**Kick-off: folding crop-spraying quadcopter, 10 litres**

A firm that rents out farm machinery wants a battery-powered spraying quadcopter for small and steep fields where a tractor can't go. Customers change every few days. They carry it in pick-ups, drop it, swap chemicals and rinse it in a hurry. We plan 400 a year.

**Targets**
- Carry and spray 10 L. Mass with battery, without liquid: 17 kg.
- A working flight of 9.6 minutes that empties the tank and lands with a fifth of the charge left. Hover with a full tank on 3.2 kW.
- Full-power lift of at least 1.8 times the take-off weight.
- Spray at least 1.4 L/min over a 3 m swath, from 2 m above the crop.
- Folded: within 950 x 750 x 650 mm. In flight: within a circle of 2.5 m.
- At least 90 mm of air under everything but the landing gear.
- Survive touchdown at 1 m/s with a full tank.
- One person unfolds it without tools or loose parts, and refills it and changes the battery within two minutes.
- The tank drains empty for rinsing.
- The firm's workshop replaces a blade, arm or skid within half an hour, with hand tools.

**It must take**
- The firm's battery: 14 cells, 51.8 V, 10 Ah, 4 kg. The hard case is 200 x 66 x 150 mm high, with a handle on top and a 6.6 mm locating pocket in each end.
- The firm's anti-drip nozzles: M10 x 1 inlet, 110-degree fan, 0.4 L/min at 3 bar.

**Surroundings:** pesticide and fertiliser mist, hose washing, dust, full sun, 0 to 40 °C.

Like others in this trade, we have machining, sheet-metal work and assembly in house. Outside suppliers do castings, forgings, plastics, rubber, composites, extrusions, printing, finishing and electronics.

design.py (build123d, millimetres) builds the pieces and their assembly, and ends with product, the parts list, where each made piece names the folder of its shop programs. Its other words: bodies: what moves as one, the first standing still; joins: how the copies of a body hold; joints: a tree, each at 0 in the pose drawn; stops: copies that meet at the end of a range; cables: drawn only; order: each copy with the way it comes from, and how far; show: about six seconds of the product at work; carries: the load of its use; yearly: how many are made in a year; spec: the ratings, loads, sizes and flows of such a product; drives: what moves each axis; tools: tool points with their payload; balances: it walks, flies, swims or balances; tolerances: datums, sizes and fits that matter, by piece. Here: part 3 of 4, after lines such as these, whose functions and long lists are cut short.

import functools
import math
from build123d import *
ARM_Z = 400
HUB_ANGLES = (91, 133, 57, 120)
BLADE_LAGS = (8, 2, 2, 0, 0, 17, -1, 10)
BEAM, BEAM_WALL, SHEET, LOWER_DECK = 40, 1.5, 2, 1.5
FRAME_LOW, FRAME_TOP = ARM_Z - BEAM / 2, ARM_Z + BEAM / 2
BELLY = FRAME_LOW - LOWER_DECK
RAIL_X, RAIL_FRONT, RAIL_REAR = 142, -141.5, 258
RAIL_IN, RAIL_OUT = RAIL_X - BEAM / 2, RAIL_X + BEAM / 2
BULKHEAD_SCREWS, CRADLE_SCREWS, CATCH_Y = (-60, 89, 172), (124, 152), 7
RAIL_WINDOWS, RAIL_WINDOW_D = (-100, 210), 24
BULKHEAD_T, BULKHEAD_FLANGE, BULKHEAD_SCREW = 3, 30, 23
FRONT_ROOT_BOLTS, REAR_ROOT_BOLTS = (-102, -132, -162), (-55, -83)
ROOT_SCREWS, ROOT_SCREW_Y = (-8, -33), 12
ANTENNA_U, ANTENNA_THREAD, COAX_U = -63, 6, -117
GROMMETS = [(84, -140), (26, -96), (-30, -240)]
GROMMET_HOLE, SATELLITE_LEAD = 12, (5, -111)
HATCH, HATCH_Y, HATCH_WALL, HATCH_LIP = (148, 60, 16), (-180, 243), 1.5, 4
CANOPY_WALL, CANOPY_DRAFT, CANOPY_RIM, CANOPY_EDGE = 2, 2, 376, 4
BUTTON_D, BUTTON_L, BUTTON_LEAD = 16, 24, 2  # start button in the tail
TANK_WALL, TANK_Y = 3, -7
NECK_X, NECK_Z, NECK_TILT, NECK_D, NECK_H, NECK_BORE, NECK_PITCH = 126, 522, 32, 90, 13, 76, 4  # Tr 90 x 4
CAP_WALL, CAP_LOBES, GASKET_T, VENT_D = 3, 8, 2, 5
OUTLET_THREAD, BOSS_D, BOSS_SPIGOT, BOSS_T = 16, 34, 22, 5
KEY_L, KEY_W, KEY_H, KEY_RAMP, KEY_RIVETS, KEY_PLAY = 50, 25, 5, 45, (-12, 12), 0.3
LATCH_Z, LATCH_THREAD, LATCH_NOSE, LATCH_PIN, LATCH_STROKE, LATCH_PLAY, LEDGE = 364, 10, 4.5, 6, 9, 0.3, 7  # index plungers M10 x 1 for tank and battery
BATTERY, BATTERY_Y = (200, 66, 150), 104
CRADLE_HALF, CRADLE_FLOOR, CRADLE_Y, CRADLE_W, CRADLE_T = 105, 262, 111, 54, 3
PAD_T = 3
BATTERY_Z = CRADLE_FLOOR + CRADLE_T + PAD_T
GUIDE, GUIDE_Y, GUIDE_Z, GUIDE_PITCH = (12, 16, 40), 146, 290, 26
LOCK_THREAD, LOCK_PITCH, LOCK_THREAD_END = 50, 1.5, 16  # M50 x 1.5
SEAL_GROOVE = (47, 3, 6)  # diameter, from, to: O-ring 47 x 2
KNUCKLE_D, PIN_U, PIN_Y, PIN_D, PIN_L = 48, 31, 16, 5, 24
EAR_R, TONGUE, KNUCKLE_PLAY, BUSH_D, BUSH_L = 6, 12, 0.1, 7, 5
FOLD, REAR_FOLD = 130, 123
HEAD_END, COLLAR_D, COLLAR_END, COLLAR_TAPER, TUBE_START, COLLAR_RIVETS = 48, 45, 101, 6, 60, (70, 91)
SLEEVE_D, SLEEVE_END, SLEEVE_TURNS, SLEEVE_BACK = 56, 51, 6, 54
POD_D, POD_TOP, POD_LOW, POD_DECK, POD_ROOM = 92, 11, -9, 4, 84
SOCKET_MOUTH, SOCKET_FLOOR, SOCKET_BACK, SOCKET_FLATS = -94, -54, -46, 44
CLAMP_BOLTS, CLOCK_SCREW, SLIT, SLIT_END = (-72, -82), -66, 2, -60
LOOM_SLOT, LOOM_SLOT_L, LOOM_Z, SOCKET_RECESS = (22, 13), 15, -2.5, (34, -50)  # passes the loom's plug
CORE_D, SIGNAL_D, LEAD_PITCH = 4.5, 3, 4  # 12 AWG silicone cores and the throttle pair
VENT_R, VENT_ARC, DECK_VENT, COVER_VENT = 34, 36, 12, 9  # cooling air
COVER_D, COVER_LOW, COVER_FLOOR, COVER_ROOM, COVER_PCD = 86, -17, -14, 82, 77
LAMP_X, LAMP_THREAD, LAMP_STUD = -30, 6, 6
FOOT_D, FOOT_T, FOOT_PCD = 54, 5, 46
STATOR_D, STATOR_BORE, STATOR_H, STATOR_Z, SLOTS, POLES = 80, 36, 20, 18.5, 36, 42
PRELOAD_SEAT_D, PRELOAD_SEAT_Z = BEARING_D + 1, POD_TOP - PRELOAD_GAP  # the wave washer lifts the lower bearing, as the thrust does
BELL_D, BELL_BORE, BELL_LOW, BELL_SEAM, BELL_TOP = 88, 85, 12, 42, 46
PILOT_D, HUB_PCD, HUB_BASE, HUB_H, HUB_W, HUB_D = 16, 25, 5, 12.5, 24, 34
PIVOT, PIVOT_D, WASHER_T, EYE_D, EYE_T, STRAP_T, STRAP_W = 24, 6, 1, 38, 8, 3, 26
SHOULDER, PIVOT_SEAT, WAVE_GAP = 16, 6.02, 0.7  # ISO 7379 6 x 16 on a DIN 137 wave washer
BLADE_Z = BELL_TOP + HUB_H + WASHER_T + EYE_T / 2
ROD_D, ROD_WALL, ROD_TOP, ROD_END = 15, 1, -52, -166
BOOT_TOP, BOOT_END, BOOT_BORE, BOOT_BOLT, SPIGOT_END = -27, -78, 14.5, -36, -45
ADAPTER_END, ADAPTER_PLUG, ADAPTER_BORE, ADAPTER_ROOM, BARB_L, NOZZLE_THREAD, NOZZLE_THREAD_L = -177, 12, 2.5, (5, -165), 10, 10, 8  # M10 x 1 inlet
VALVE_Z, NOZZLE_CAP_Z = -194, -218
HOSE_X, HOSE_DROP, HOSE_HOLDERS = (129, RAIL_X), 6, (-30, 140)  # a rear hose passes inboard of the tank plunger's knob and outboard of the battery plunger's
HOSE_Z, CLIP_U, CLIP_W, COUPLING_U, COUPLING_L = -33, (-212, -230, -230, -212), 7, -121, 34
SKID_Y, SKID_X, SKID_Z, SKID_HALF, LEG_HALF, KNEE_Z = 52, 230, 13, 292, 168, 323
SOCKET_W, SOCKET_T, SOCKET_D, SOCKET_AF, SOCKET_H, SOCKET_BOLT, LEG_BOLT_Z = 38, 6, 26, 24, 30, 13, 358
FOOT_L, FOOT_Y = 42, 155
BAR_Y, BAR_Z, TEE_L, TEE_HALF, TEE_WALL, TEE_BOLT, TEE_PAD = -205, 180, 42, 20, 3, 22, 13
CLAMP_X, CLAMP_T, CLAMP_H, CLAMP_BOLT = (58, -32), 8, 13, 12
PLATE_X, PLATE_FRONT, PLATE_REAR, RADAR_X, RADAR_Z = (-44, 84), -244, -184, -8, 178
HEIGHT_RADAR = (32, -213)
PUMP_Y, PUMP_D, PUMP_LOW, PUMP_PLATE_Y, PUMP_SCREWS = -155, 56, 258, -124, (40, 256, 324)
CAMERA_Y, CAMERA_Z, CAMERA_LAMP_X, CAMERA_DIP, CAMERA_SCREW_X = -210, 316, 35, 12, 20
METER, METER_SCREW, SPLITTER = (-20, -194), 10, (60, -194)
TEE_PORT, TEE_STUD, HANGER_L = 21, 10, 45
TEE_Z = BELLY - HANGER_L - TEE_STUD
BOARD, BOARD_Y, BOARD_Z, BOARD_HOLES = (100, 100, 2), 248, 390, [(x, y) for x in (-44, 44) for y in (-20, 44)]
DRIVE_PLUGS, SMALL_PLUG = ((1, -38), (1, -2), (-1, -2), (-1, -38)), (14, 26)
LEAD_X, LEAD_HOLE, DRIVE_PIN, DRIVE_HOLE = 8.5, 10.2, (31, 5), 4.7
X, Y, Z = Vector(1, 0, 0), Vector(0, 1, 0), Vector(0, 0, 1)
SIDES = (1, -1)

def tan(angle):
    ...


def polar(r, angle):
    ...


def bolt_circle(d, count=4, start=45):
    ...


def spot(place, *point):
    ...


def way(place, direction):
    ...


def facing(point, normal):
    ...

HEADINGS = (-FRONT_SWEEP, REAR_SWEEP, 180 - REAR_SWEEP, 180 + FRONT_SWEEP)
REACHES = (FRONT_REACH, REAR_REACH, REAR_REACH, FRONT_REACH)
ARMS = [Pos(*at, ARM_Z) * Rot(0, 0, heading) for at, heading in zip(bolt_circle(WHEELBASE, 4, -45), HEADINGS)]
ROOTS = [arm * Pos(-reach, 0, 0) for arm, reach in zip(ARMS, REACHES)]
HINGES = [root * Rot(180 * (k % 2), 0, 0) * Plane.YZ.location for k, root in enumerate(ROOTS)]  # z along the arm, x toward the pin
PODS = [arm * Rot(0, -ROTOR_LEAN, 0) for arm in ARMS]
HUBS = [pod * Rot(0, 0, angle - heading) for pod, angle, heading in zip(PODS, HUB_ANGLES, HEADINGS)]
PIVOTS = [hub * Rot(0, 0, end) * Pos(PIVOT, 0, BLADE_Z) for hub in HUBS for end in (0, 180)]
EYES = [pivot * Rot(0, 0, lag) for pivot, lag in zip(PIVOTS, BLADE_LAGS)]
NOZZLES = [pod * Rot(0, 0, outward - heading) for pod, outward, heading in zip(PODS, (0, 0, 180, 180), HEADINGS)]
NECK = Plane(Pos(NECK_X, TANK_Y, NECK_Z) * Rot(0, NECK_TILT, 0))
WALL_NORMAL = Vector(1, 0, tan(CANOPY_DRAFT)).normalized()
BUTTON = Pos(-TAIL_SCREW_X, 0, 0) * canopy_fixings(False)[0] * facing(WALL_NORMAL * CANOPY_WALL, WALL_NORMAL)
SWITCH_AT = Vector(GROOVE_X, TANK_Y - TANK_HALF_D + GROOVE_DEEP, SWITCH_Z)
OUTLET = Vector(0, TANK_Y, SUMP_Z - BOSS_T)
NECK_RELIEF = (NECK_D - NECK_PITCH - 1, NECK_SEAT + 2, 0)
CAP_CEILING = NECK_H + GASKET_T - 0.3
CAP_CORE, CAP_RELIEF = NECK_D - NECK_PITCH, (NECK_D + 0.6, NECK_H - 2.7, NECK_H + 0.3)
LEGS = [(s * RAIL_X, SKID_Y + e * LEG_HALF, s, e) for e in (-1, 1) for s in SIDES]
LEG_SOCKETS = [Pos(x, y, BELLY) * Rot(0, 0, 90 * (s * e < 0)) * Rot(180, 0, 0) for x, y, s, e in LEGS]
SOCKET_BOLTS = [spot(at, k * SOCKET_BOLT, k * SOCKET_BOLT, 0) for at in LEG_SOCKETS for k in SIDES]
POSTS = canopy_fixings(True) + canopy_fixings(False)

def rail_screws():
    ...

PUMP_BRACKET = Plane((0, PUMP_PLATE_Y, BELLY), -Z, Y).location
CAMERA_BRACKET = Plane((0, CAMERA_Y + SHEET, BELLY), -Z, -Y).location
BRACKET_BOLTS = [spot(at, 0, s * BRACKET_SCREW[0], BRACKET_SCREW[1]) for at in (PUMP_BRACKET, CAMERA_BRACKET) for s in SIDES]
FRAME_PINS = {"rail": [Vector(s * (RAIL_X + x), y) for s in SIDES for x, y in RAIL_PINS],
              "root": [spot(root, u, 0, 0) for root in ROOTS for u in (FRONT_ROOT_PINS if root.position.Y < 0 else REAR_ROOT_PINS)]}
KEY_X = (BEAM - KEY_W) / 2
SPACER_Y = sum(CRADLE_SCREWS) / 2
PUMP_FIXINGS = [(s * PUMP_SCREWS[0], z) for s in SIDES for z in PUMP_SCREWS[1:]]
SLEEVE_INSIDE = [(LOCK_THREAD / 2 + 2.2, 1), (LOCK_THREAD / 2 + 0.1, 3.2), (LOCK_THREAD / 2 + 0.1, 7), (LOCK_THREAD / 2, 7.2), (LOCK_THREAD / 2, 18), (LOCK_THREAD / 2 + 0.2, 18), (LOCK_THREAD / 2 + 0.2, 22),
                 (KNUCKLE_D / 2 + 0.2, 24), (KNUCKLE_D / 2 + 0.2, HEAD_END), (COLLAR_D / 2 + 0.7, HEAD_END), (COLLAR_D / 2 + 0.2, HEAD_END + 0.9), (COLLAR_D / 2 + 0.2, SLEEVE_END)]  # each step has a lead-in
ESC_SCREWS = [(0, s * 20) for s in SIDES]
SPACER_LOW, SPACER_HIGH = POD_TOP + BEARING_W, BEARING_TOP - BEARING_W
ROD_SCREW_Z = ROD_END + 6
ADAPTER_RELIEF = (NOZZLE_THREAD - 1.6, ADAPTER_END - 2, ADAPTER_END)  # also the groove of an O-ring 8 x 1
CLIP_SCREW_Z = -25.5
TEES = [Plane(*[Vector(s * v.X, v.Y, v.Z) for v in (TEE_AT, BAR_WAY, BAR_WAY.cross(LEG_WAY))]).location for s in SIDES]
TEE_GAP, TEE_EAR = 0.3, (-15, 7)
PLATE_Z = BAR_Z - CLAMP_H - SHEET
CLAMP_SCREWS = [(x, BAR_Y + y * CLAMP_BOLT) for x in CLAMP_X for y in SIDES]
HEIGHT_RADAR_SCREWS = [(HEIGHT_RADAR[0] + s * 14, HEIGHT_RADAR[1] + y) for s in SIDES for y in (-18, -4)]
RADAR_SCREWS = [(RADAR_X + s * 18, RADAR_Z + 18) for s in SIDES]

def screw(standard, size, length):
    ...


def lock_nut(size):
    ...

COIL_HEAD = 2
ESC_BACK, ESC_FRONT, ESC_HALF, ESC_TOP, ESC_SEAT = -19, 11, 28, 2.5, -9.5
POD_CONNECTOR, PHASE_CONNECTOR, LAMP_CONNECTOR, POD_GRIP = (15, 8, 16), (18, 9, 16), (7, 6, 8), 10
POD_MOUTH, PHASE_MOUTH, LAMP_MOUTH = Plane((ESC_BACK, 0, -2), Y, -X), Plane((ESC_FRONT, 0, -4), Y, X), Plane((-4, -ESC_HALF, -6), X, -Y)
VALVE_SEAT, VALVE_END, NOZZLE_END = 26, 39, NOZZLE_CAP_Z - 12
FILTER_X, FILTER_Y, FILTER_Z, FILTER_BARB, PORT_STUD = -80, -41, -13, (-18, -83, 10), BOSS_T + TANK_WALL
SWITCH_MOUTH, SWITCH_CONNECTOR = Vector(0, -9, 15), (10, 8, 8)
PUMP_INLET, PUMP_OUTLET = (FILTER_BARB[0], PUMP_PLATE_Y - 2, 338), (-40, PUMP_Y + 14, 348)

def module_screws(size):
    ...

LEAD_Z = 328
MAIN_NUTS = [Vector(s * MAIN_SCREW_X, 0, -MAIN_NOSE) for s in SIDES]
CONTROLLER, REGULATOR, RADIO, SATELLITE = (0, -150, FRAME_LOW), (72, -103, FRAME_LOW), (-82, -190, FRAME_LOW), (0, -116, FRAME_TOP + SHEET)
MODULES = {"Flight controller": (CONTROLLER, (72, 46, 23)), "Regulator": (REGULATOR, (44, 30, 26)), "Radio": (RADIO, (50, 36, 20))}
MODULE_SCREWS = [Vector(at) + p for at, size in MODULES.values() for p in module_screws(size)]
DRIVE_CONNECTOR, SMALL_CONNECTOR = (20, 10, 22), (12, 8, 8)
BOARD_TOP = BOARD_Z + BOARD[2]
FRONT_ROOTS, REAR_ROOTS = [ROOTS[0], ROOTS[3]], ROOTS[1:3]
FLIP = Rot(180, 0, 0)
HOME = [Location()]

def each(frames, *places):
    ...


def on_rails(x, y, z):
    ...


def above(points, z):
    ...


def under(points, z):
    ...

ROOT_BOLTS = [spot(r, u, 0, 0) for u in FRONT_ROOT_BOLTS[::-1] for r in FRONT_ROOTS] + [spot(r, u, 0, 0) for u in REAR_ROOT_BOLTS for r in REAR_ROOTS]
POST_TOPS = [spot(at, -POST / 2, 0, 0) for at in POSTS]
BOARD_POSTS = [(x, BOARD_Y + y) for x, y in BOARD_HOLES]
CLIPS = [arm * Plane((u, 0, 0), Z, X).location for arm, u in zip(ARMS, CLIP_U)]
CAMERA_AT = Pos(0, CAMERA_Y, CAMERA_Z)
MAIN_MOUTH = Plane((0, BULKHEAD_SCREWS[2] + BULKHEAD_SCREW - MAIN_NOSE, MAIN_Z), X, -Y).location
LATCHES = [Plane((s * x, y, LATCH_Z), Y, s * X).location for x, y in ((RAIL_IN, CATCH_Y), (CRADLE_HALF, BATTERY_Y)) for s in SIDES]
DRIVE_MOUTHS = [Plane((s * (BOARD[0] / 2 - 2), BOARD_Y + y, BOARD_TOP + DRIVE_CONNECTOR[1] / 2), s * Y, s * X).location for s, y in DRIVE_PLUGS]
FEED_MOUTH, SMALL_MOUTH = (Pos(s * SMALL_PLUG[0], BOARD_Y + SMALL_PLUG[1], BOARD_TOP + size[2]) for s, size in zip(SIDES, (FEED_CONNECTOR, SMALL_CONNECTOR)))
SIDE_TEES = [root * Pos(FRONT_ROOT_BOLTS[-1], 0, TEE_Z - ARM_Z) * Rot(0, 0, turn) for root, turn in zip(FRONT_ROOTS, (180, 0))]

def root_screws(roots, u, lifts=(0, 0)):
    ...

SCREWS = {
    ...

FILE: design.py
    "Cradle screw": ("ISO4762", 3, 60, [facing((s * RAIL_OUT, y, ARM_Z + z), s * X) for s in SIDES for y, z in rail_screws() if y in CRADLE_SCREWS]),
    "Guide screw": ("ISO4762", 3, 10, [facing((s * CRADLE_HALF, GUIDE_Y, GUIDE_Z + k * GUIDE_PITCH / 2), s * X) for s in SIDES for k in SIDES]),
    "Root bolt": ("ISO4762", 4, 50, above(ROOT_BOLTS, FRAME_TOP + SHEET)),
    "Socket bolt": ("ISO4762", 4, 50, above(SOCKET_BOLTS, FRAME_TOP + SHEET)),
    "Root screw": ("ISO4762", 3, 8, root_screws(ROOTS, ROOT_SCREWS[0]) + root_screws(FRONT_ROOTS, ROOT_SCREWS[1])),
    "Rear root screw": ("ISO7380", 3, 10, root_screws(REAR_ROOTS, ROOT_SCREWS[1], (SHEET, LOWER_DECK))),
    "Post screw": ("ISO7380", 3, 8, under(POST_TOPS, BELLY) + above(POST_TOPS, FRAME_TOP + SHEET)),
    "Canopy screw": ("ISO7380", 3, 8, each(POSTS, facing(WALL_NORMAL * CANOPY_WALL, WALL_NORMAL))),
    "Board screw": ("ISO7380", 3, 6, under(BOARD_POSTS, BELLY) + above(BOARD_POSTS, BOARD_TOP)),
    "Leg bolt": ("ISO4762", 4, 30, [facing((x + s * SOCKET_AF / 2, y, LEG_BOLT_Z), s * X) for x, y, s, _ in LEGS]),
    "Tee bolt": ("ISO4762", 3, 30, each(TEES, Pos(TEE_BOLT, 0, TEE_PAD - 1.5))),
    "Tee ear bolt": ("ISO4762", 3, 20, each(TEES, Pos(TEE_EAR[0], 0, TEE_EAR[1]))),
    "Clamp bolt": ("ISO4762", 3, 35, above(CLAMP_SCREWS, BAR_Z + CLAMP_H)),
    "Radar screw": ("ISO7380", 3, 8, [facing((x, PLATE_FRONT + SHEET, z), Y) for x, z in RADAR_SCREWS] + above(HEIGHT_RADAR_SCREWS, PLATE_Z + SHEET)),
    "Bracket screw": ("ISO7380", 3, 10, above(BRACKET_BOLTS, FRAME_LOW)),
    "Pump screw": ("ISO4762", 3, 14, [facing((x, PUMP_PLATE_Y - 6, z), -Y) for x, z in PUMP_FIXINGS]),
    "Camera screw": ("ISO7380", 3, 8, [facing((s * CAMERA_SCREW_X, CAMERA_Y + SHEET, CAMERA_Z + 4), Y) for s in SIDES]),
    "Meter screw": ("ISO7380", 3, 6, above([(METER[0] + s * METER_SCREW, METER[1]) for s in SIDES], FRAME_LOW)),
    "Module screw": ("ISO7380", 3, 6, under(MODULE_SCREWS, BELLY)),
    "Flange screw": ("ISO7380", 3, 6, [MAIN_MOUTH * Pos(at + Z * BULKHEAD_T) for at in MAIN_NUTS]),
    "Controller screw": ("ISO4762", 3, 20, each(PODS, *under(ESC_SCREWS, ESC_SEAT))),
    "Mount bolt": ("ISO4762", 3, 50, [arm * facing((u, s * SOCKET_FLATS / 2, 0), s * Y) for arm, s in zip(ARMS, (-1, -1, 1, 1)) for u in CLAMP_BOLTS]),
    "Clocking screw": ("ISO4762", 3, 8, each(ARMS, Pos(CLOCK_SCREW, 0, -COLLAR_D / 2) * FLIP)),
    "Motor screw": ("ISO4762", 4, 10, each(PODS, *under(bolt_circle(FOOT_PCD), POD_TOP - POD_DECK))),
    "Cover screw": ("ISO7380", 3, 14, each(PODS, *under(bolt_circle(COVER_PCD), COVER_LOW))),
    "Rod mount screw": ("ISO10642", 4, 12, each(PODS, Pos(0, 0, COVER_FLOOR - 0.07))),
    "Boot bolt": ("ISO7380", 3, 30, [pod * facing((0, s * 11.4, BOOT_BOLT), s * Y) for pod, s in zip(PODS, (-1, -1, 1, 1))]),
    "Adapter screw": ("ISO4762", 2, 4, each(PODS, facing((-ROD_D / 2, 0, ROD_SCREW_Z), -X))),
    "Clip bolt": ("ISO7380", 3, 16, [clip * facing((CLIP_SCREW_Z, s * 6, 0), s * Y) for clip, s in zip(CLIPS, (1, 1, -1, -1))]),
    "Hub screw": ("ISO4762", 3, 10, each(HUBS, *above(bolt_circle(HUB_PCD), BELL_TOP + HUB_BASE))),
}
# Lock nuts: the screws that they sit on, and the grip
NUT_GRIPS = {"Root nut": ("Root bolt", BEAM + SHEET + LOWER_DECK), "Leg nut": ("Leg bolt", SOCKET_AF), "Tee nut": ("Tee bolt", 2 * TEE_PAD - 3), "Tee ear nut": ("Tee ear bolt", 2 * TEE_EAR[1]),
             "Clamp nut": ("Clamp bolt", 2 * CLAMP_H + SHEET), "Bracket nut": ("Bracket screw", SHEET + LOWER_DECK), "Pump nut": ("Pump screw", 6 + SHEET),
             "Mount nut": ("Mount bolt", SOCKET_FLATS), "Boot nut": ("Boot bolt", 22.8), "Clip nut": ("Clip bolt", 12)}
NUTS = {name: (SCREWS[bolt][1], each(SCREWS[bolt][3], Pos(0, 0, -grip) * FLIP)) for name, (bolt, grip) in NUT_GRIPS.items()}
NUTS["Root nut"] = (4, NUTS["Root nut"][1][2:])  # the first two bolts screw into the tee hangers
NUTS["Splitter nut"] = (4, above([SPLITTER], FRAME_LOW))

AT = {
    **{name: HOME for name in ("Front canopy", "Rear canopy", "Tank", "Crossbar", "Pump")},
    "Left rail": [Pos(RAIL_X, 0, ARM_Z)], "Right rail": [Pos(-RAIL_X, 0, ARM_Z)],
    "Crush sleeve": [facing((s * RAIL_IN, y, ARM_Z + z), -s * X) for s in SIDES for y, z in rail_screws()] + above(SOCKET_BOLTS, FRAME_TOP), "Root sleeve": above(ROOT_BOLTS, FRAME_TOP),
    "Rail grommet": [facing((s * (RAIL_IN + BEAM_WALL), y, ARM_Z), -s * X) for s in SIDES for y in RAIL_WINDOWS], "Hose holder": above([(s * x, y) for s in SIDES for x, y in zip(HOSE_X, HOSE_HOLDERS)], FRAME_LOW),
    "Rail pin": above(FRAME_PINS["rail"], BELLY), "Root pin": above(FRAME_PINS["root"], BELLY), "Latch body": LATCHES, "Latch pin": LATCHES,
    "Tank key": on_rails(RAIL_X + KEY_X, CATCH_Y, FRAME_TOP), "Key rivet": above([(s * (RAIL_X + KEY_X), CATCH_Y + y) for s in SIDES for y in KEY_RIVETS], FRAME_TOP + KEY_H),
    "Hatch": above([(0, y) for y in HATCH_Y], FRAME_TOP + SHEET), "Nose seal": HOME, "Tail seal": HOME,
    **{name: [Plane((0, y - s * BULKHEAD_SCREW, ARM_Z), X, s * Y).location] for name, y, s in zip(("Bulkhead", "Middle bulkhead", "Rear bulkhead"), BULKHEAD_SCREWS, (1, 1, -1))},
    "Front lower deck": [Pos(0, 0, BELLY)], "Rear lower deck": [Pos(0, 0, BELLY)], "Front upper deck": [Pos(0, 0, FRAME_TOP)], "Rear upper deck": [Pos(0, 0, FRAME_TOP)],
    "Left front root": ROOTS[:1], "Right front root": ROOTS[3:], "Rear root": REAR_ROOTS, "Canopy post": POSTS,
    "Tank catch": on_rails(RAIL_IN, CATCH_Y, ARM_Z), "Cradle spacer": on_rails(RAIL_IN, SPACER_Y, ARM_Z), "Battery guide": on_rails(CRADLE_HALF - CRADLE_T, GUIDE_Y, GUIDE_Z),
    "Battery cradle": [Pos(0, CRADLE_Y, CRADLE_FLOOR)], "Battery pad": [Pos(0, CRADLE_Y, BATTERY_Z - PAD_T)], "Battery": [Pos(0, BATTERY_Y, BATTERY_Z)],

    "Bulkhead pad": [Plane((s * 84, BULKHEAD_SCREWS[1] - BULKHEAD_SCREW + BULKHEAD_T, ARM_Z), X, Y).location for s in SIDES],
    "Filler neck": [NECK.location], "Tank cap": [NECK.location], "Filler screen": [NECK.location], "Cap gasket": [NECK.offset(CAP_CEILING - GASKET_T).location],
    **{name: [Pos(OUTLET)] for name in ("Outlet boss", "Outlet filter", "Outlet gasket", "Outlet coupling")}, "Vent valve": [NECK.offset(CAP_CEILING).location],
    "Level switch": [Pos(SWITCH_AT)], "Switch gasket": [facing(SWITCH_AT, Y)], "Switch plug": [Pos(SWITCH_AT + SWITCH_MOUTH)],
    "Leg socket": LEG_SOCKETS, "Skid": on_rails(0, SKID_Y, 0), "Tee half": each(TEES, Location(), FLIP),
    "Skid foot": [Plane((s * SKID_X, SKID_Y + e * FOOT_Y, SKID_Z), X, -Y).location for s in SIDES for e in SIDES],
    "Bar clamp": [Plane((x - s * CLAMP_T / 2, BAR_Y, BAR_Z), Y, s * X).location for s in SIDES for x in CLAMP_X],
    "Radar plate": [Pos(0, 0, PLATE_Z) * Rot(0, 0, 90)], "Forward radar": [Pos(RADAR_X, PLATE_FRONT, RADAR_Z)], "Height radar": [Pos(*HEIGHT_RADAR, PLATE_Z)],
    "Pump bracket": [PUMP_BRACKET], "Camera bracket": [CAMERA_BRACKET], "Camera": [CAMERA_AT],
    "Camera lamp": [CAMERA_AT * Rot(90 + CAMERA_DIP, 0, 0) * Pos(s * CAMERA_LAMP_X, 0, 0) for s in SIDES],
    "Flow meter": [Pos(*METER, BELLY)], "Hose tee": SIDE_TEES + [Pos(*SPLITTER, BELLY - TEE_STUD)], "Tee hanger": each(SIDE_TEES, Pos(0, 0, TEE_STUD)),
    "Antenna": each(FRONT_ROOTS, Pos(ANTENNA_U, 0, -BEAM / 2)),
    "Grommet": above(GROMMETS, BELLY) + [root * facing((COAX_U, s * (BEAM_WALL - BEAM / 2), 0), -s * Y) for root, s in zip(FRONT_ROOTS, SIDES)],
    "Loom bush": each(ARMS, Plane((SOCKET_RECESS[1], 0, LOOM_Z), Y, -X).location),
    **{name: [Pos(*at)] for name, (at, _) in MODULES.items()}, "Satellite receiver": [Pos(*SATELLITE)],
    "Start button": [BUTTON], "Power board": [Pos(0, BOARD_Y, BOARD_Z)], "Board spacer": above(BOARD_POSTS, FRAME_LOW),
    "Battery socket": [MAIN_MOUTH], "Battery plug": [MAIN_MOUTH], "Drive socket": DRIVE_MOUTHS, "Drive plug": DRIVE_MOUTHS,
    "Feed socket": [FEED_MOUTH], "Feed plug": [FEED_MOUTH], "Small socket": [SMALL_MOUTH], "Small plug": [SMALL_MOUTH],
    **{name: HINGES for name in ("Inner hinge half", "Outer hinge half", "Hinge liner", "Strain relief", "Lock sleeve")},
    "Sleeve seal": each(HINGES, Pos(0, 0, sum(SEAL_GROOVE[1:]) / 2)),
    "Hinge pin": each(HINGES, facing((PIN_Y, -PIN_L / 2, PIN_U), Y)),
    "Hinge bush": each(HINGES, *[facing((PIN_Y, s * (TONGUE / 2 - BUSH_L), PIN_U), s * Y) for s in SIDES]),
    "Collar rivet": each(HINGES, *[facing((s * COLLAR_D / 2, 0, u), s * X) for u in COLLAR_RIVETS for s in SIDES]),
    "Front arm tube": [ARMS[0], ARMS[3]], "Rear arm tube": ARMS[1:3], "Hose clip": CLIPS, "Drop hose": ARMS, "Coupling": each(ARMS, Pos(COUPLING_U, 0, HOSE_Z)),
    **{name: PODS for name in ("Motor mount", "Pod cover", "Speed controller", "Stator carrier", "Stator", "Winding", "Rod mount", "Boot", "Drop rod", "Nozzle adapter", "Hose ferrule")},
    "Pod lamp": each(PODS, Pos(LAMP_X, 0, COVER_LOW)), "Lamp nut": each(PODS, Pos(LAMP_X, 0, COVER_FLOOR)), "Tube ferrule": each(ARMS, Plane.YZ.location),
    "Pod plug": each(PODS, POD_MOUTH.location), "Phase plug": each(PODS, PHASE_MOUTH.location), "Lamp plug": each(PODS, LAMP_MOUTH.location),
    "Preload washer": each(PODS, Pos(0, 0, PRELOAD_SEAT_Z)), "Nozzle seal": each(PODS, Pos(0, 0, ADAPTER_END - 1)),
    **{name: each(PODS, Pos(0, 0, SPACER_HIGH), Pos(0, 0, POD_TOP)) for name in ("Bearing outer ring", "Bearing inner ring")},
    **{name: NOZZLES for name in ("Nozzle body", "Valve cap", "Diaphragm", "Nozzle cap", "Spray tip", "Strainer")},
    **{name: HUBS for name in ("Motor shaft", "Shaft spacer", "Bell cap", "Flux ring", "Magnet ring")},
    "Circlip": each(HUBS, Pos(0, 0, POD_TOP - 1)), "Hub": each(HUBS, Pos(0, 0, BELL_TOP)), "Hub strap": each(HUBS, Pos(0, 0, BLADE_Z + EYE_T / 2 + WASHER_T)),
    "Blade bush": EYES, "Blade washer": each(PIVOTS, Pos(0, 0, -EYE_T / 2 - WASHER_T), Pos(0, 0, EYE_T / 2)),
    "Wave washer": each(PIVOTS, Pos(0, 0, EYE_T / 2 + WASHER_T + STRAP_T)), "Blade screw": each(PIVOTS, Pos(0, 0, EYE_T / 2 + WASHER_T + STRAP_T + WAVE_GAP)),
    "Blade CW": [EYES[k] for k in (0, 1, 4, 5)], "Blade CCW": [EYES[k] for k in (2, 3, 6, 7)],
    **{name: row[-1] for name, row in (SCREWS | NUTS).items()},
}


def placed(name, piece=None):
    """All copies of a piece; screws and nuts come from their tables."""
    piece = piece or (screw(*SCREWS[name][:3]) if name in SCREWS else lock_nut(NUTS[name][0]))
    return [at * piece for at in AT[name]]


# ---------------------------------------------------------------- parts list

BLACK, ANODISED, YELLOW, STEEL = "#1c1c1e plastic", "black anodised", "#ecd800 plastic", "stainless steel"
ALUMINIUM, EXTRUDED, BENT = "aluminium 6061-T6", "aluminium 6063-T6", "aluminium 5052-H32"


def thread(male, d, pitch, start, end):
    return {"male": male, "d": d, "pitch": pitch, "from": list(start), "to": list(end)}


def made(material, finish, *names, **more):
    return {name: {"folder": name.lower().replace(" ", "_"), "material": material, "finish": finish, **more} for name in names}


def unit(what, grams, finish=BLACK, material="PA6-GF30", **more):
    return {"bought": what, "grams": grams, "finish": finish, "material": material, **more}


def module_threads(name):
    return [thread(False, 3, 0.5, at, at + Z * 6) for at in module_screws(MODULES[name][1])]


MOTOR = "frameless outrunner motor 8020, 36 slots, 42 poles, 100 rpm/V, 58.8 V 55 A"
NOZZLE = "anti-drip nozzle M10 x 1 with 110-01 flat fan tip, 0.4 L/min at 3 bar"
VALVE_THREAD = (22, 1.5, (19, 0, VALVE_Z), (VALVE_SEAT, 0, VALVE_Z))
LATCH = "index plunger M10 x 1, pin 6, stroke 9, spring-loaded, with rest position"
CAMERA = "pilot's camera with two LED lamps, 12 V 8 W"
PIECES = {
    **made("ABS", YELLOW, "Front canopy", "Rear canopy"),
    **made("HDPE", "#e4e4e4 plastic", "Tank"), **made("HDPE", "#e4e4e4 plastic", "Filler neck", threads=[thread(True, NECK_D, NECK_PITCH, Z * NECK_RELIEF[2], Z * NECK_H)]),
    **made("PP", BLACK, "Tank cap", threads=[thread(False, NECK_D, NECK_PITCH, Z * NECK_RELIEF[2], Z * CAP_RELIEF[1])]),
    **made("PA6-GF30", "#2a2b2d plastic", "Blade CW", "Blade CCW"),  # paired within 0.2 g and balanced on their hub
    **made("PA6-GF30", BLACK, "Tee half"), **made("PA6", BLACK, "Hose clip"), **made("rubber EPDM", "black rubber", "Boot", "Skid foot", "Hatch"),
    **made("acetal (POM)", BLACK, "Cradle spacer", "Battery guide"),
    **made(EXTRUDED, ANODISED, "Left rail", "Right rail", "Skid", "Crossbar", "Drop rod"), **made(ALUMINIUM, "aluminium", "Crush sleeve", "Shaft spacer"),
    **made(ALUMINIUM, "aluminium", "Root sleeve", folder="crush_sleeve"),
    **made(BENT, ANODISED, "Bulkhead", "Middle bulkhead", "Rear bulkhead", "Battery cradle", "Pump bracket", "Camera bracket", "Radar plate"),
    **made("aluminium 7075-T6", ANODISED, "Front lower deck", "Front upper deck", "Rear lower deck", "Rear upper deck"),
    **made(ALUMINIUM, ANODISED, "Left front root", "Right front root", "Rear root", "Canopy post", "Leg socket", "Bar clamp",
           "Tank catch", "Tank key", "Blade bush", "Tube ferrule", "Outer hinge half", "Motor mount", "Pod cover", "Rod mount", "Stator carrier", "Bell cap", "Hub", "Hub strap"),
    **made(ALUMINIUM, ANODISED, "Inner hinge half", threads=[thread(True, LOCK_THREAD, LOCK_PITCH, Z * SEAL_GROOVE[2], Z * LOCK_THREAD_END)]),
    **made(ALUMINIUM, ANODISED, "Lock sleeve", threads=[thread(False, LOCK_THREAD, LOCK_PITCH, Z * SLEEVE_INSIDE[3][1], Z * SLEEVE_INSIDE[4][1])]),
    **made("mild steel S235", "#1d1e21 paint", "Flux ring"), **made("stainless steel 303", STEEL, "Motor shaft"), **made("FR4", "green plastic", "Power board"),
    **made("brass C360", "brass", "Nozzle adapter"),
    **{name: {"bought": f"{standard} M{size}x{length}", "finish": STEEL} for name, (standard, size, length, _) in SCREWS.items()},
    **{name: {"bought": f"ISO10511 M{size}", "finish": STEEL} for name, (size, _) in NUTS.items()},
    "Hinge pin": unit("hardened dowel pin ISO 8734 5 x 24, C1", 3.7, STEEL, "stainless steel 420"),
    **dict.fromkeys(("Rail pin", "Root pin"), unit("slotted spring pin ISO 8752 5 x 45", 4.2, STEEL, "stainless spring steel 301")),
    "Collar rivet": unit("countersunk blind rivet ISO 15984 3.2 x 8, A2", 0.5, STEEL, "stainless steel 304", set=True),
    "Key rivet": unit("countersunk blind rivet ISO 15984 3.2 x 10, A2", 0.6, STEEL, "stainless steel 304", set=True),
    "Latch body": unit(LATCH, 8, "blackened steel", "stainless steel 303", threads=[thread(True, LATCH_THREAD, 1, Z * 0, Z * -LATCH_NOSE)]), "Latch pin": unit(LATCH, 7, BLACK, "stainless steel 303"),
    "Preload washer": unit("wave spring washer for bearings 27.8 x 22, 50 N at 1 mm", 0.5, STEEL, "stainless spring steel 301"),
    "Bearing outer ring": {"bought": "BEARING 6001"}, "Bearing inner ring": {"bought": "BEARING 6001"}, "Sleeve seal": {"bought": "ORING 47x2"},
    "Hinge bush": unit("wrapped bronze bush 5 x 7 x 5, CuSn8", 0.8, "bronze", "phosphor bronze"), "Blade washer": unit("PTFE washer 6.2 x 22 x 1", 0.8, BLACK, "PTFE"),
    "Wave washer": {"bought": "DIN137 M6", "finish": STEEL},
    "Blade screw": unit("shoulder screw ISO 7379 6 x 16, M5, 12.9, zinc flake", 7, "zinc steel", "alloy steel 42CrMo4", threads=[thread(True, 5, 0.8, Z * -SHOULDER, Z * (-SHOULDER - 9.5))]),
    "Circlip": unit("circlip DIN 471 12 x 1", 0.5, STEEL, "stainless spring steel 301", flexible=True),
    "Board spacer": unit("hexagon spacer M3 x 10", 1.5, "brass", "brass C360", threads=[thread(False, 3, 0.5, Z * 0, Z * (BOARD_Z - FRAME_LOW))]),
    "Tee hanger": unit("hexagon spacer M4 x 45", 4, "aluminium", ALUMINIUM, threads=[thread(False, 4, 0.7, Z * 0, Z * HANGER_L)]),
    "Grommet": unit("rubber grommet 8 x 12", 1, "black rubber", "rubber EPDM"), "Loom bush": unit("oval flanged rubber cable bush 22 x 13 x 8", 1, "black rubber", "rubber EPDM"),
    "Hinge liner": unit("flanged rubber cable bush 17 x 19 x 20", 1.5, "black rubber", "rubber EPDM"), "Strain relief": unit("slit three-hole strain-relief grommet 33 x 8", 8, "black rubber", "rubber EPDM"),
    "Nose seal": unit("self-adhesive closed-cell foam strip 12 x 54 x 390", 14, "black rubber", "foam"), "Tail seal": unit("self-adhesive closed-cell foam strip 12 x 54 x 285", 10, "black rubber", "foam"),
    # The tube maker supplies these cut, chamfered and drilled for the motor mount
    "Front arm tube": unit("carbon fibre tube 40 x 36 x 240", 88, "#26272b plastic", "carbon fibre"), "Rear arm tube": unit("carbon fibre tube 40 x 36 x 294", 108, "#26272b plastic", "carbon fibre"),
    "Stator": unit(MOTOR, 230, "steel", "electrical steel M270-35A"), "Winding": unit(MOTOR, 130, "copper", "copper"),
    "Magnet ring": unit(MOTOR, 75, "nickel", "steel"),
    "Speed controller": unit("potted speed controller, 14 cells, 80 A, with overcurrent cut-out and thermal pad", 85, BLACK, ALUMINIUM),
    "Pod lamp": unit("LED position lamp 5 V 1 W", 5, "clear", "PC", threads=[thread(True, LAMP_THREAD, 0.5, Z * 0, Z * LAMP_STUD)]),
    "Nozzle body": unit(NOZZLE, 20, BLACK, "acetal (POM)", threads=[thread(False, NOZZLE_THREAD, 1, Z * ADAPTER_RELIEF[1], Z * (ADAPTER_END - NOZZLE_THREAD_L - 2)), thread(True, *VALVE_THREAD)]),
    "Valve cap": unit(NOZZLE, 8, BLACK, "acetal (POM)", threads=[thread(False, *VALVE_THREAD)]), "Diaphragm": unit(NOZZLE, 1, "black rubber", "rubber FKM"), "Nozzle cap": unit(NOZZLE, 6, YELLOW, "acetal (POM)"),
    "Spray tip": unit(NOZZLE, 1, YELLOW, "acetal (POM)"), "Strainer": unit(NOZZLE, 1, STEEL, "stainless steel 316"),
    "Drop hose": unit("polyurethane hose 6 x 4", 4, "#dcdde2 plastic", "TPU", tube=6, flexible=True), "Coupling": unit("push-fit reducer 8 to 6", 7),
    "Hose ferrule": unit("crimp ferrule for 6 mm hose", 0.4, STEEL, "stainless steel 304"),
    "Hose tee": unit("push-fit tee 8 with M4 stud", 14, threads=[thread(True, 4, 0.7, Z * TEE_STUD, Z * (TEE_STUD + 8))]),
    "Filler screen": unit("filler strainer basket 76", 12, "white plastic", "PP"), "Cap gasket": unit("flat gasket 86 x 79 x 2", 3, "black rubber", "rubber EPDM"),
    "Outlet filter": unit("tank outlet filter, 50 mesh, with swivel stud M16 x 1.5 and self-closing port", 60, BLACK, "PP", threads=[thread(True, OUTLET_THREAD, 1.5, Z * 0, Z * PORT_STUD)]),
    "Outlet coupling": unit("plug-in hose elbow 12 to 10", 10, BLACK, "PP"), "Vent valve": unit("snap-in duckbill vent 5", 0.3, "black rubber", "rubber FKM"),
    "Outlet boss": unit("spin-weld boss M16 x 1.5", 4, "#e4e4e4 plastic", "HDPE", threads=[thread(False, OUTLET_THREAD, 1.5, Z * 0, Z * PORT_STUD)]),
    "Outlet gasket": unit("flat gasket 24 x 16 x 2", 1, "black rubber", "rubber FKM"), "Switch gasket": unit("tank sealing grommet 12 x 16", 1.5, "black rubber", "rubber FKM"),
    "Switch plug": unit("sealed keyed plug, 3 ways", 1, "white plastic"), "Nozzle seal": {"bought": "ORING 8x1"}, "Hose holder": unit("self-adhesive hose holder 8", 1, BLACK, "PA6"),
    "Rail grommet": unit("rubber grommet 20 x 24", 1.5, "black rubber", "rubber EPDM"),
    "Lamp nut": unit("panel nut M6 x 0.5, 8 across flats", 0.5, "nickel", "brass C360", threads=[thread(False, 6, 0.5, Z * 0, Z * 2)]),
    "Level switch": unit("push-in liquid level sensor with barbed stem 12, 5 V", 18, "white plastic", "PP"),
    "Pump": unit("brushless diaphragm pump with driver and 4 bar bypass relief valve, 58.8 V 60 W, 5 L/min", 390),
    "Flow meter": unit("turbine flow meter 0.3 to 6 L/min, 5 V", 30, threads=[thread(False, 3, 0.5, (s * METER_SCREW, 0, 0), (s * METER_SCREW, 0, -6)) for s in SIDES]),
    "Camera": unit(CAMERA, 85, threads=[thread(False, 3, 0.5, (s * CAMERA_SCREW_X, 0, 4), (s * CAMERA_SCREW_X, -8, 4)) for s in SIDES]), "Camera lamp": unit(CAMERA, 4, "chrome", "PC"),
    "Forward radar": unit("obstacle radar 24 GHz, 12 V 2 W", 90, threads=[thread(False, 3, 0.5, (x - RADAR_X, 0, z - RADAR_Z), (x - RADAR_X, -8, z - RADAR_Z)) for x, z in RADAR_SCREWS]),
    "Height radar": unit("terrain radar 24 GHz, 12 V 1.5 W", 45, threads=[thread(False, 3, 0.5, p, p - Z * 8) for p in (Vector(p) - Vector(HEIGHT_RADAR) for p in HEIGHT_RADAR_SCREWS)]),
    "Antenna": unit("rod antenna 2.4 GHz", 10, threads=[thread(True, ANTENNA_THREAD, 0.5, Z * 0, Z * 5)]),
    "Flight controller": unit("spraying flight controller with damped gyroscopes and barometer, 12 V 4 W", 90, "aluminium", ALUMINIUM, threads=module_threads("Flight controller")),
    "Regulator": unit("power module 58.8 V to 12 V 3 A and 5 V 3 A, with pump output", 60, "aluminium", ALUMINIUM, threads=module_threads("Regulator")),
    "Radio": unit("radio and video link 2.4 GHz, 12 V 4 W", 45, ANODISED, ALUMINIUM, threads=module_threads("Radio")),
    "Satellite receiver": unit("satellite receiver with compass, 5 V 0.5 W", 40),
    "Start button": unit("sealed push-in button 16 with barbs, momentary, 5 V", 8, "green plastic"),
    "Battery": unit("slide-in lithium polymer battery in a hard case with handle, 14 cells, 51.8 V 10 Ah 25 C, with 125 A slow fuse, protection board and thermistor", 4000),
    "Battery pad": unit("self-adhesive anti-slip foam 3 mm", 5, "black rubber", "foam"), "Bulkhead pad": unit("self-adhesive foam 3 mm", 1, "black rubber", "foam"),
    "Battery socket": unit("sealed anti-spark panel socket with 10 mm pins, 200 A, 300 A peak", 36, threads=[thread(False, 3, 0.5, at, at - Z * 4) for at in MAIN_NUTS]),
    "Battery plug": unit("anti-spark plug with 10 mm pins, 200 A, 300 A peak", 32),
    "Drive socket": unit("keyed latching socket with 4.5 mm pins and a signal pair, 45 A, 90 A peak", 8, YELLOW), "Drive plug": unit("keyed latching plug with 4.5 mm pins and a signal pair, 45 A, 90 A peak", 8, YELLOW),
    "Pod plug": unit("sealed keyed latching plug, 2 poles and a signal pair, 35 A, 60 A peak", 4, YELLOW), "Phase plug": unit("sealed keyed latching plug, 3 poles, 35 A, 60 A peak", 5, YELLOW),
    "Lamp plug": unit("sealed keyed plug, 2 ways", 0.3, "white plastic"),
    "Feed socket": unit("keyed latching socket, 2 poles, 10 A", 1, YELLOW), "Feed plug": unit("keyed latching plug, 2 poles, 10 A", 1, YELLOW),
    "Small socket": unit("keyed socket, 8 ways, 3 A", 1, "white plastic"), "Small plug": unit("keyed plug, 8 ways, 3 A", 1, "white plastic"),
}


def copies(*names, k=0, of=1):
    """The names of all copies, or of share k out of so many equal shares."""
    return [f"{name}-{n + 1}" for name in names for n in range(len(AT[name])) if n * of // len(AT[name]) == k]


def joined(piece, to, how):
    """Joins each copy of a piece to its own copy of another."""
    mine, theirs = copies(piece), copies(to) if isinstance(to, str) else to
    return [[copy, theirs[n * len(theirs) // len(mine)], how] for n, copy in enumerate(mine)]


TUBES = ["Front arm tube-1", "Rear arm tube-1", "Rear arm tube-2", "Front arm tube-2"]
BLADES = [f"Blade {hand}-{first + n}" for first in (1, 3) for hand in ("CW", "CCW") for n in (0, 1)]
NOZZLE_PARTS = ("Nozzle body", "Valve cap", "Diaphragm", "Nozzle cap", "Spray tip", "Strainer")
ARM_PARTS = ("Outer hinge half", "Hinge liner", "Hinge bush", "Collar rivet", "Hose clip", "Clip bolt", "Clip nut", "Drop hose", "Coupling", "Motor mount", "Loom bush", "Mount bolt", "Mount nut", "Clocking screw", "Pod cover", "Cover screw",
             "Speed controller", "Pod lamp", "Stator carrier", "Stator", "Winding", "Motor screw", "Bearing outer ring", "Rod mount", "Rod mount screw", "Boot", "Boot bolt", "Boot nut",
             "Tube ferrule", "Controller screw", "Pod plug", "Phase plug", "Lamp plug", "Preload washer", "Hose ferrule", "Lamp nut", "Drop rod", "Nozzle adapter", "Adapter screw", "Nozzle seal", *NOZZLE_PARTS)
ROTOR_PARTS = ("Motor shaft", "Shaft spacer", "Bell cap", "Flux ring", "Magnet ring", "Bearing inner ring", "Circlip", "Hub", "Hub screw", "Hub strap", "Blade washer", "Wave washer", "Blade screw")
BODIES = {"frame": ["Left rail-1"], "cap": copies("Tank cap", "Cap gasket", "Vent valve")}
for k in range(4):
    BODIES |= {f"arm {k + 1}": [TUBES[k], *copies(*ARM_PARTS, k=k, of=4)], f"sleeve {k + 1}": [f"Lock sleeve-{k + 1}"], f"rotor {k + 1}": copies(*ROTOR_PARTS, k=k, of=4)}
BODIES |= {f"blade {n + 1}": [copy, f"Blade bush-{n + 1}"] for n, copy in enumerate(BLADES)}
BODIES |= {f"plunger {n + 1}": [copy] for n, copy in enumerate(copies("Latch pin"))}

# Every screw and nut without a nylon insert gets medium threadlocker, of a plastic-safe kind on canopies, lamps and tank; only the blade screws list it
# Tee halves and bar clamps are split clamps that their two bolts draw onto the tubes; they stand as bolted
JOINS = [
    *joined("Outer hinge half", TUBES, "glue"), *joined("Tube ferrule", TUBES, "glue"), *joined("Blade bush", BLADES, "overmould"),
    *joined("Hinge bush", "Outer hinge half", "press"), *joined("Hinge pin", "Inner hinge half", "press"),
    *joined("Collar rivet", TUBES, "stake"), *joined("Key rivet", copies("Left rail", "Right rail"), "stake"), *joined("Rail pin", copies("Left rail", "Right rail"), "press"),
    *joined("Root pin", ["Left front root-1"] * 2 + copies("Rear root") + ["Right front root-1"] * 2, "press"),
    *[[pin, f"{'Front' if at.position.Y < 0 else 'Rear'} {level} deck-1", "press"] for name in ("Rail pin", "Root pin") for pin, at in zip(copies(name), AT[name]) for level in ("upper", "lower")],
    *joined("Hatch", copies("Front upper deck", "Rear upper deck"), "snap"), *joined("Nose seal", "Front lower deck", "glue"), *joined("Tail seal", "Rear lower deck", "glue"),
    *joined("Motor mount", TUBES, "clamp"), *joined("Hose clip", TUBES, "clamp"), *joined("Hose ferrule", "Drop hose", "crimp"),
    *joined("Loom bush", "Motor mount", "press"), *joined("Hinge liner", "Outer hinge half", "press"), *joined("Strain relief", "Inner hinge half", "press"),
    *joined("Stator", "Stator carrier", "glue"), *joined("Bearing inner ring", "Motor shaft", "press"),
    *joined("Stator carrier", copies("Bearing outer ring")[::2], "glue"),  # retaining compound on the upper ring; the lower one floats on its wave washer
    *joined("Motor shaft", "Bell cap", "press"), *joined("Flux ring", "Bell cap", "glue"), *joined("Magnet ring", "Flux ring", "glue"), *joined("Circlip", "Motor shaft", "snap"),
    *joined("Blade screw", "Hub", "glue"),  # threadlocker, which a key undoes
    *joined("Drop rod", "Boot", "press"), *joined("Drop hose", "Nozzle adapter", "press"),  # stretched on, over a groove and a barb
    *joined("Coupling", "Drop hose", "press"), *joined("Outlet coupling", "Outlet filter", "press"),  # push-fit collets with their own seals
    *joined("Skid foot", "Skid", "press"), *joined("Level switch", "Switch gasket", "press"), *joined("Switch gasket", "Tank", "press"), *joined("Cap gasket", "Tank cap", "press"),
    *joined("Filler neck", "Tank", "weld"), *joined("Outlet boss", "Tank", "weld"),  # spin welds
    *joined("Battery pad", "Battery cradle", "glue"), *joined("Bulkhead pad", "Middle bulkhead", "glue"), *joined("Hose holder", copies("Left rail", "Right rail"), "glue"),
    *joined("Satellite receiver", "Front upper deck", "glue"),  # mounting tape
    *joined("Start button", "Rear canopy", "press"),
    *[join for kind in ("Battery", "Drive", "Feed", "Small") for join in joined(f"{kind} socket", "Power board", "solder")],
    *[join for kind in ("Battery", "Drive", "Feed", "Small") for join in joined(f"{kind} plug", f"{kind} socket", "press")], *joined("Switch plug", "Level switch", "press"),  # sprung contacts and thumb latches
    *[join for kind in ("Pod", "Phase", "Lamp") for join in joined(f"{kind} plug", "Speed controller", "press")],
]

# ---------------------------------------------------------------- motion

SPINS = (-1, 1, -1, 1)
BLADE_SWING = (-129, 132)  # a blade that turns anticlockwise, until it meets its neighbour
PARKED = [(heading + 90 - angle) % 360 for heading, angle in zip(HEADINGS, HUB_ANGLES)]


def stowed(k):
    """Sleeve unscrewed, and both blades laid back along the arm."""
    return {f"lock {k + 1}.turn": 360 * SLEEVE_TURNS, f"lock {k + 1}.slide": SLEEVE_BACK, **{f"pivot {n + 1}": s * 90 - BLADE_LAGS[n] for n, s in zip((2 * k, 2 * k + 1), SIDES)}}


JOINTS = [{"name": "filler", "type": "screw", "on": "frame", "moves": "cap", "at": NECK.origin, "axis": NECK.z_dir, "pitch": NECK_PITCH, "range": [0, 360 * NECK_H / NECK_PITCH], "comes_out": True}]
for k, (hinge, pod) in enumerate(zip(HINGES, PODS)):
    arm = f"arm {k + 1}"
    JOINTS += [
        # The sleeve holds an open arm; unlocked, it swings by hand. A front arm ends on its knuckle, a rear one just before its pod meets the front canopy
        {"name": f"fold {k + 1}", "type": "hinge", "on": "frame", "moves": arm, "at": spot(hinge, PIN_Y, 0, PIN_U), "axis": way(hinge, Y), "range": [0, REAR_FOLD if k in (1, 2) else FOLD],
         "after": {f"motor {k + 1}": PARKED[k], **stowed(k)}},
        # A union nut: six turns take it off the frame's thread, and only then does it slide, as far as the hose clip. It runs in PTFE grease
        {"name": f"lock {k + 1}", "type": "turn-slide", "on": arm, "moves": f"sleeve {k + 1}", "at": hinge.position, "axis": way(hinge, Z), "range": [0, REACHES[k] + CLIP_U[k] - CLIP_W / 2 - SLEEVE_END],
         "holds_by": [f"Sleeve seal-{k + 1}", f"Lock sleeve-{k + 1}"]},
        {"name": f"motor {k + 1}", "type": "hinge", "on": arm, "moves": f"rotor {k + 1}", "at": spot(pod, 0, 0, SPACER_HIGH), "axis": way(pod, Z)},
    ]
for n, pivot in enumerate(PIVOTS):
    JOINTS.append({"name": f"pivot {n + 1}", "type": "hinge", "on": f"rotor {n // 2 + 1}", "moves": f"blade {n + 1}", "at": pivot.position, "axis": way(pivot, Z),
                   "range": sorted(SPINS[n // 2] * swing - BLADE_LAGS[n] for swing in BLADE_SWING), "holds_by": [f"Blade washer-{2 * n + 2}", BLADES[n]]})
for n, latch in enumerate(LATCHES):  # 1 and 2 lock the tank, 3 and 4 the battery
    JOINTS.append({"name": f"latch {n + 1}", "type": "slide", "on": "frame", "moves": f"plunger {n + 1}", "at": latch.position, "axis": way(latch, Z), "range": [0, LATCH_STROKE],
                   "holds_by": [f"Latch body-{n + 1}", f"Latch pin-{n + 1}"]})

STOWED = {joint: value for k in range(4) for joint, value in stowed(k).items()}
FOLDED = {"fold 1": 127, "fold 2": 122, "fold 3": 122, "fold 4": 127}
SHOW = [
    {"move": {f"motor {k + 1}": PARKED[k] + 1440 * SPINS[k] for k in range(4)}, "seconds": 2, "steady": True},
    {"move": STOWED, "seconds": 0.8}, {"move": FOLDED, "seconds": 1.2}, {"move": dict.fromkeys(FOLDED, 0), "seconds": 1}, {"move": dict.fromkeys(STOWED, 0), "seconds": 0.6},
    {"move": {f"motor {k + 1}": 2880 * SPINS[k] for k in range(4)}, "seconds": 1.6, "steady": True},
]


# ---------------------------------------------------------------- cables and hoses

def route(d, finish, on_frame, arm=None, on_arm=()):
    """A cable through corner points, bent to a radius of just over three diameters."""
    points = [("frame", Vector(p)) for p in on_frame] + [(f"arm {arm + 1}", Vector(p)) for p in on_arm]
    ways = [(b - a).normalized() for (_, a), (_, b) in zip(points, points[1:])]
    through = [[*points[0], ways[0]]]
    for (body, p), before, after in zip(points[1:], ways, ways[1:]):
        cut = 3.2 * d * tan(before.get_angle(after) / 2)
        through += [[body, p - before * cut, before], [body, p + after * cut, after]] if cut > 0.05 else [[body, p, after]]
    return {"d": d, "finish": finish, "through": through + [[*points[-1], ways[-1]]]}


def mirrored(points, s):
    return [(s * x, y, z) for x, y, z in points]


def along(place, points, s=1):
    return [spot(place, u, s * v, w) for u, v, w in points]


WIRE, RED, WHITE, HOSE = "black rubber", "red rubber", "white rubber", "#dcdde2 plastic"
LOOM_LOW, LOOM_LEVEL, SIGNAL_LEVEL, BAY_LEVEL, HOSE_LEVEL = -7, BOARD_TOP + DRIVE_CONNECTOR[1] / 2, ARM_Z + 6, FRAME_LOW + 13, BELLY - TEE_STUD
COIL_R, COIL_START, COIL_STEP, COIL_CORNERS = 14.5, 100, 9, 15  # a loose coil in the tube pays out 65 mm; folding takes 36


def loom_lead(k, n, d, finish):
    """Lead n (-1, 0, 1) of arm k. The three cross the fold one above another, so that each bends at the pin's 16 mm."""
    root, s, off = ROOTS[k], 1 if k < 2 else -1, n * LEAD_PITCH
    half, low = off * math.sqrt(0.5), LOOM_LEVEL - ARM_Z
    if k in (0, 3):
        on_frame = mirrored([(RAIL_X + off, RAIL_WINDOWS[1] + off, LOOM_LEVEL), (RAIL_X + off, 60, LOOM_LEVEL), (RAIL_X + half, 20, LOOM_LEVEL + half),
                             (RAIL_X, -20, LOOM_LEVEL + off), (RAIL_X, -129, LOOM_LEVEL + off)], s) + along(root, [(-92, 9, low + off), (-48, 0, off)], s)
    else:
        on_frame = along(root, [(-113, 8 + off, low), (-88, 10 + half, low / 2 + half), (-52, 8, off), (-22, 0, off)], s)
    coil = [(COIL_START + j * COIL_STEP, *polar(COIL_R, 90 * n + 45 * j)) for j in range(COIL_CORNERS)]
    to_pod = along(ARMS[k], [(SOCKET_MOUTH, off, LOOM_LOW), (CLOCK_SCREW - 3, off, LOOM_LOW), (SOCKET_FLOOR, off, LOOM_Z)])
    return route(d, finish, [spot(DRIVE_MOUTHS[k], s * off, 0, 12), *on_frame, spot(root, PIN_U - 2, 0, off)], k,
                 [*along(root, [(PIN_U + 2, 0, off), (TUBE_START, 0, off), *coil]), *to_pod, spot(PODS[k] * POD_MOUTH.location, off, 0, POD_GRIP)])


def phase_lead(n):
    """From the side of the phase plug, round the controller and up through an air slot."""
    x, y, z = ESC_FRONT + POD_GRIP / 2 + 3.2 * n, VENT_R - 0.5 + 3.2 * n, PHASE_MOUTH.origin.Z
    return [(x, PHASE_CONNECTOR[0] / 2, z), (x, y, z), (-7, y, z), (-7, y, STATOR_Z - COIL_HEAD)]


LAMP_LEAD = [(LAMP_X, 0, COVER_LOW + LAMP_STUD), (LAMP_X, 0, -7), (LAMP_X, -16, -7), (-14, -38, -6), *along(LAMP_MOUTH.location, [(0, 0, 10), (0, 0, 4)])]
CABLES = []
for k, (root, arm, pod, s) in enumerate(zip(ROOTS, ARMS, PODS, (1, 1, -1, -1))):
    tee_u, tee_z, front, rail_hose = FRONT_ROOT_BOLTS[-1], TEE_Z - ARM_Z, k in (0, 3), FRAME_LOW - HOSE_DROP
    if front:
        hose = along(root, [(tee_u + TEE_PORT, 0, tee_z), (-122, 0, tee_z), (ANTENNA_U, 13, -33), (0, 8, -40)], s)
    else:
        under_rail = [(x, y, rail_hose) for x, run in zip(HOSE_X, ((-60, 20), (90, 160))) for y in run]
        hose = [spot(FRONT_ROOTS[s < 0], tee_u - TEE_PORT, 0, tee_z), *mirrored([(118, -118, TEE_Z), *under_rail, (114, 200, 366), (114, 255, 366)], s), spot(root, 0, 0, -35)]
    CABLES += [
        *[loom_lead(k, *lead) for lead in ((1, CORE_D, RED), (0, SIGNAL_D, WHITE), (-1, CORE_D, WIRE))],
        route(8, HOSE, hose, k, [spot(root, 62, 0, -46 if front else -37), spot(arm, CLIP_U[k] - 20, 0, HOSE_Z), spot(arm, COUPLING_U - COUPLING_L / 2, 0, HOSE_Z)]),
        route(1.2, WIRE, [], k, along(pod, LAMP_LEAD)),
        *[route(3, colour, [], k, along(pod, phase_lead(n))) for n, colour in ((-1, RED), (0, WIRE), (1, "blue rubber"))],
    ]


def bay(*points):
    return [(x, y, z[0] if z else BAY_LEVEL) for x, y, *z in points]


FORE_AND_AFT = [(SMALL_PLUG[0], BOARD_Y + SMALL_PLUG[1], z) for z in (BOARD_TOP + 11, BOARD_TOP + 26)] + [(x, y, SIGNAL_LEVEL) for x, y in ((82, RAIL_WINDOWS[1]), (RAIL_X, RAIL_WINDOWS[1]), (RAIL_X, -101))]
COAX = [(COAX_U, -36, 0), (COAX_U, -10, 0), (-84, -12, -13), (ANTENNA_U - 1, -1, -14.6)]
# From the small plug through the tail seal to the back of the start button
BUTTON_RUN = [(4 - SMALL_PLUG[0], BOARD_Y + SMALL_PLUG[1], BOARD_TOP + z) for z in (11, 21)] + [spot(BUTTON, 0, 0, -BUTTON_L - z) for z in (8, 0)]

CABLES += [
    *[route(6.5, colour, [(s * LEAD_X, BATTERY_Y + BATTERY[1] / 2 + 4, LEAD_Z), (s * LEAD_X, 174, LEAD_Z), (s * LEAD_X, 174, BOARD_TOP)]) for s, colour in ((1, RED), (-1, WIRE))],
    route(4, RED, FORE_AND_AFT + bay((98, -101, 400))),
    route(4, WIRE, mirrored(FORE_AND_AFT, -1) + bay((-100, -101, 402), (-60, -136), (-40, -136))),
    route(3, RED, bay((60, -122), (60, -136), (40, -136))),
    route(4, WIRE, bay((84, -122, 398), (*GROMMETS[0], 398), (*GROMMETS[0], 356), (112, -136, 316), (112, -136, 262), (33, -134, 268))),
    route(BUTTON_LEAD, WHITE, BUTTON_RUN),
    route(3, WIRE, bay((-40, -150), (-72, -150), (-72, -168))),
    route(3, WIRE, bay((-53, -198), (-30, -198), GROMMETS[2], (*GROMMETS[2], 360), (-12, -228, 330.5))),
    route(2, WIRE, bay((-111, -194), (-125, -194)) + along(ROOTS[3], COAX, -1)),
    route(2, WIRE, bay((-82, -212), (-82, -242, 408), (98, -242, 408)) + along(ROOTS[0], COAX)),
    route(3, WIRE, bay((SATELLITE_LEAD[0], -123), SATELLITE_LEAD, (*SATELLITE_LEAD, FRAME_TOP + SHEET))),
    route(3, WIRE, bay((-20, -177), METER, (*METER, BELLY))),
    route(2.5, WHITE, bay((19, -123), (24.3, -96), (24.3, -96, 340), *[SWITCH_AT + SWITCH_MOUTH + Z * z for z in (110, 8)])),
    route(3, WHITE, bay((29, -123), (27.6, -96), (27.6, -96, 345), (52, -74, 300), (52, -74, 140), (42, -186, PLATE_Z - 7))),
    route(3, WIRE, [(x, y, PLATE_Z - 7) for x, y in ((12, -225), (-8, -225), (-8, PLATE_FRONT))]),
    route(10, HOSE, [OUTLET + FILTER_BARB, (PUMP_INLET[0], TANK_Y + FILTER_BARB[1], PUMP_INLET[2]), PUMP_INLET]),
    route(8, HOSE, [PUMP_OUTLET, Vector(PUMP_OUTLET) - X * 32, (-72, METER[1], HOSE_LEVEL), (METER[0] - 24, METER[1], HOSE_LEVEL)]),
    route(8, HOSE, [(METER[0] + 24, METER[1], HOSE_LEVEL), (SPLITTER[0] - TEE_PORT, SPLITTER[1], HOSE_LEVEL)]),
    route(8, HOSE, [(x, SPLITTER[1], HOSE_LEVEL) for x in (SPLITTER[0] + TEE_PORT, 98)] + along(SIDE_TEES[0], [(0, 42, 0), (0, TEE_PORT, 0)])),
    route(8, HOSE, [(SPLITTER[0], SPLITTER[1] + TEE_PORT, HOSE_LEVEL), (SPLITTER[0], -112, 362), (-70, -112, 362)] + along(SIDE_TEES[1], [(0, 62, 0), (0, TEE_PORT, 0)])),
]


# ---------------------------------------------------------------- order of assembly

def put(name, side=Z, travel=60, k=0, of=1):
    """A step for each copy, which comes from that side of its own frame."""
    return [{"put": [copy], "from": way(AT[name][int(copy.rpartition("-")[2]) - 1], side), "travel": travel} for copy in copies(name, k=k, of=of)]


def drive(*names, k=0, of=1):
    """Screws and nuts come along their own axes."""
    return [step for name in names for step in put(name, Z, SCREWS[name][2] + 2 if name in SCREWS else 10, k, of)]


def bring(things, side, travel=60):
    return [{"put": things, "from": side, "travel": travel}]


def lead(name, *moves):
    """A copy or group that leaves its place by several straight moves."""
    return [{"put": [name], "path": list(moves)}]


def aside(name, steps, side, travel=60):
    return [{"group": name, "steps": steps}, *bring([f"@{name}"], side, travel)]


def unlatched(steps, *latches):
    return [*steps[:-1], {**steps[-1], "aside": {f"Latch pin-{n + 1}": way(LATCHES[n], Z) * LATCH_STROKE for n in latches}}]


def arm_steps(k):
    own, up, out = {"k": k, "of": 4}, way(PODS[k], Z), way(ARMS[k], X)
    upper, lower = (bring(copies("Bearing outer ring", "Bearing inner ring", k=2 * k + n, of=8), -up, 35) for n in (0, 1))
    bell = aside(f"bell {k + 1}", put("Bell cap", **own) + put("Motor shaft", **own) + put("Flux ring", -Z, **own) + put("Magnet ring", -Z, **own), up)
    plugs = [step for name, draw in (("Pod plug", 9), ("Phase plug", 9), ("Lamp plug", 5)) for step in lead(f"{name}-{k + 1}", way(AT[name][k], Z) * draw, up * -40)]
    return [
        *aside(f"knuckle {k + 1}", put("Outer hinge half", **own) + put("Hinge bush", Z, 8, **own) + put("Hinge liner", Z, 70, **own) + bring([TUBES[k]], out) + put("Tube ferrule", **own)
               + put("Collar rivet", Z, 10, **own), out),
        *put("Hinge pin", Z, 30, **own), *put("Lock sleeve", Z, 380, **own),
        *put("Hose clip", Z, 195, **own), *drive("Clip bolt", "Clip nut", **own),
        *aside(f"mount {k + 1}", put("Motor mount", **own) + put("Loom bush", **own), out), *drive("Mount bolt", "Mount nut", "Clocking screw", **own),
        *put("Preload washer", **own),
        # The motor is built on the bench: the shaft is pressed in against an anvil under the lower inner ring
        *aside(f"motor {k + 1}", put("Stator carrier", **own) + upper + put("Shaft spacer", -Z, **own) + lower
               + bring(copies("Stator", "Winding", **own), up) + bell + put("Circlip", -Z, 25, **own), up), *drive("Motor screw", **own),
        *put("Speed controller", -Z, **own), *drive("Controller screw", **own), *plugs,
        *aside(f"cover {k + 1}", put("Pod cover", **own) + put("Rod mount", -Z, **own) + drive("Rod mount screw", **own) + put("Pod lamp", -Z, **own) + put("Lamp nut", **own), -up),
        *drive("Cover screw", **own), *put("Boot", -Z, **own), *drive("Boot bolt", "Boot nut", **own), *put("Drop rod", -Z, **own),
        # The hose is fed down until it hangs out of the rod, and is crimped on the barb in the open; the adapter then pushes it back
        {"put": copies("Drop hose", **own), "in_place": "threaded"}, *put("Hose ferrule", -Z, **own), *put("Nozzle adapter", -Z, **own), *drive("Adapter screw", **own), *put("Nozzle seal", -Z, 12, **own),
        *put("Coupling", -X, 20, **own), *bring(copies(*NOZZLE_PARTS, **own), -up, 20),
        *put("Hub", **own), *drive("Hub screw", **own),
    ]


def propeller_steps(k):
    up, washers = way(PODS[k], Z), copies("Blade washer", k=k, of=4)
    blades = [step for n in (2 * k, 2 * k + 1) for step in aside(f"blade {n + 1}", put("Blade bush", k=n, of=8) + bring([BLADES[n]], up), up)]
    return bring(washers[::2], up) + blades + bring(washers[1::2], up) + put("Hub strap", k=k, of=4) + put("Wave washer", k=k, of=4) + put("Blade screw", Z, 25, k, 4)


ORDER = [
    *put("Left rail"), *put("Right rail"), *put("Crush sleeve"), *put("Rail grommet", Z, 10), *put("Hose holder", -Z, 10), *put("Tank key"), *put("Key rivet", Z, 12),
    *put("Bulkhead", Y), *put("Middle bulkhead", Y), *put("Rear bulkhead", Y), *put("Tank catch"), *drive("Bulkhead screw"), *put("Bulkhead pad", Z, 20),
    *put("Cradle spacer"), *put("Battery cradle", -Z), *drive("Cradle screw"), *put("Battery guide", -X, 20), *drive("Guide screw"),
    *[step for n, latch in enumerate(LATCHES) for step in bring(copies("Latch body", "Latch pin", k=n, of=4), way(latch, Z))],
    *put("Front lower deck", -Z), *put("Rear lower deck", -Z), *put("Left front root"), *put("Right front root"), *put("Rear root"),
    *put("Root sleeve"), *put("Antenna", -Z, 10),
    *[step for k in range(4) for step in aside(f"stub {k + 1}", put("Inner hinge half", k=k, of=4) + put("Strain relief", -Z, k=k, of=4), way(ARMS[k], X))],
    *drive("Root screw"), *put("Sleeve seal"), *put("Canopy post"), *drive("Post screw", k=0, of=2), *put("Grommet", Z, 10),
    # The electronics go in while the bays are open; for service they are unscrewed from below and leave by the front hatch and the tail
    *[step for name in MODULES for step in put(name)], *drive("Module screw"),
    *aside("board", put("Power board") + put("Battery socket", Y) + put("Drive socket", Y) + put("Feed socket") + put("Feed plug") + put("Small socket") + put("Small plug")
           + put("Board spacer", -Z) + drive("Board screw", k=1, of=2), Y, 170),
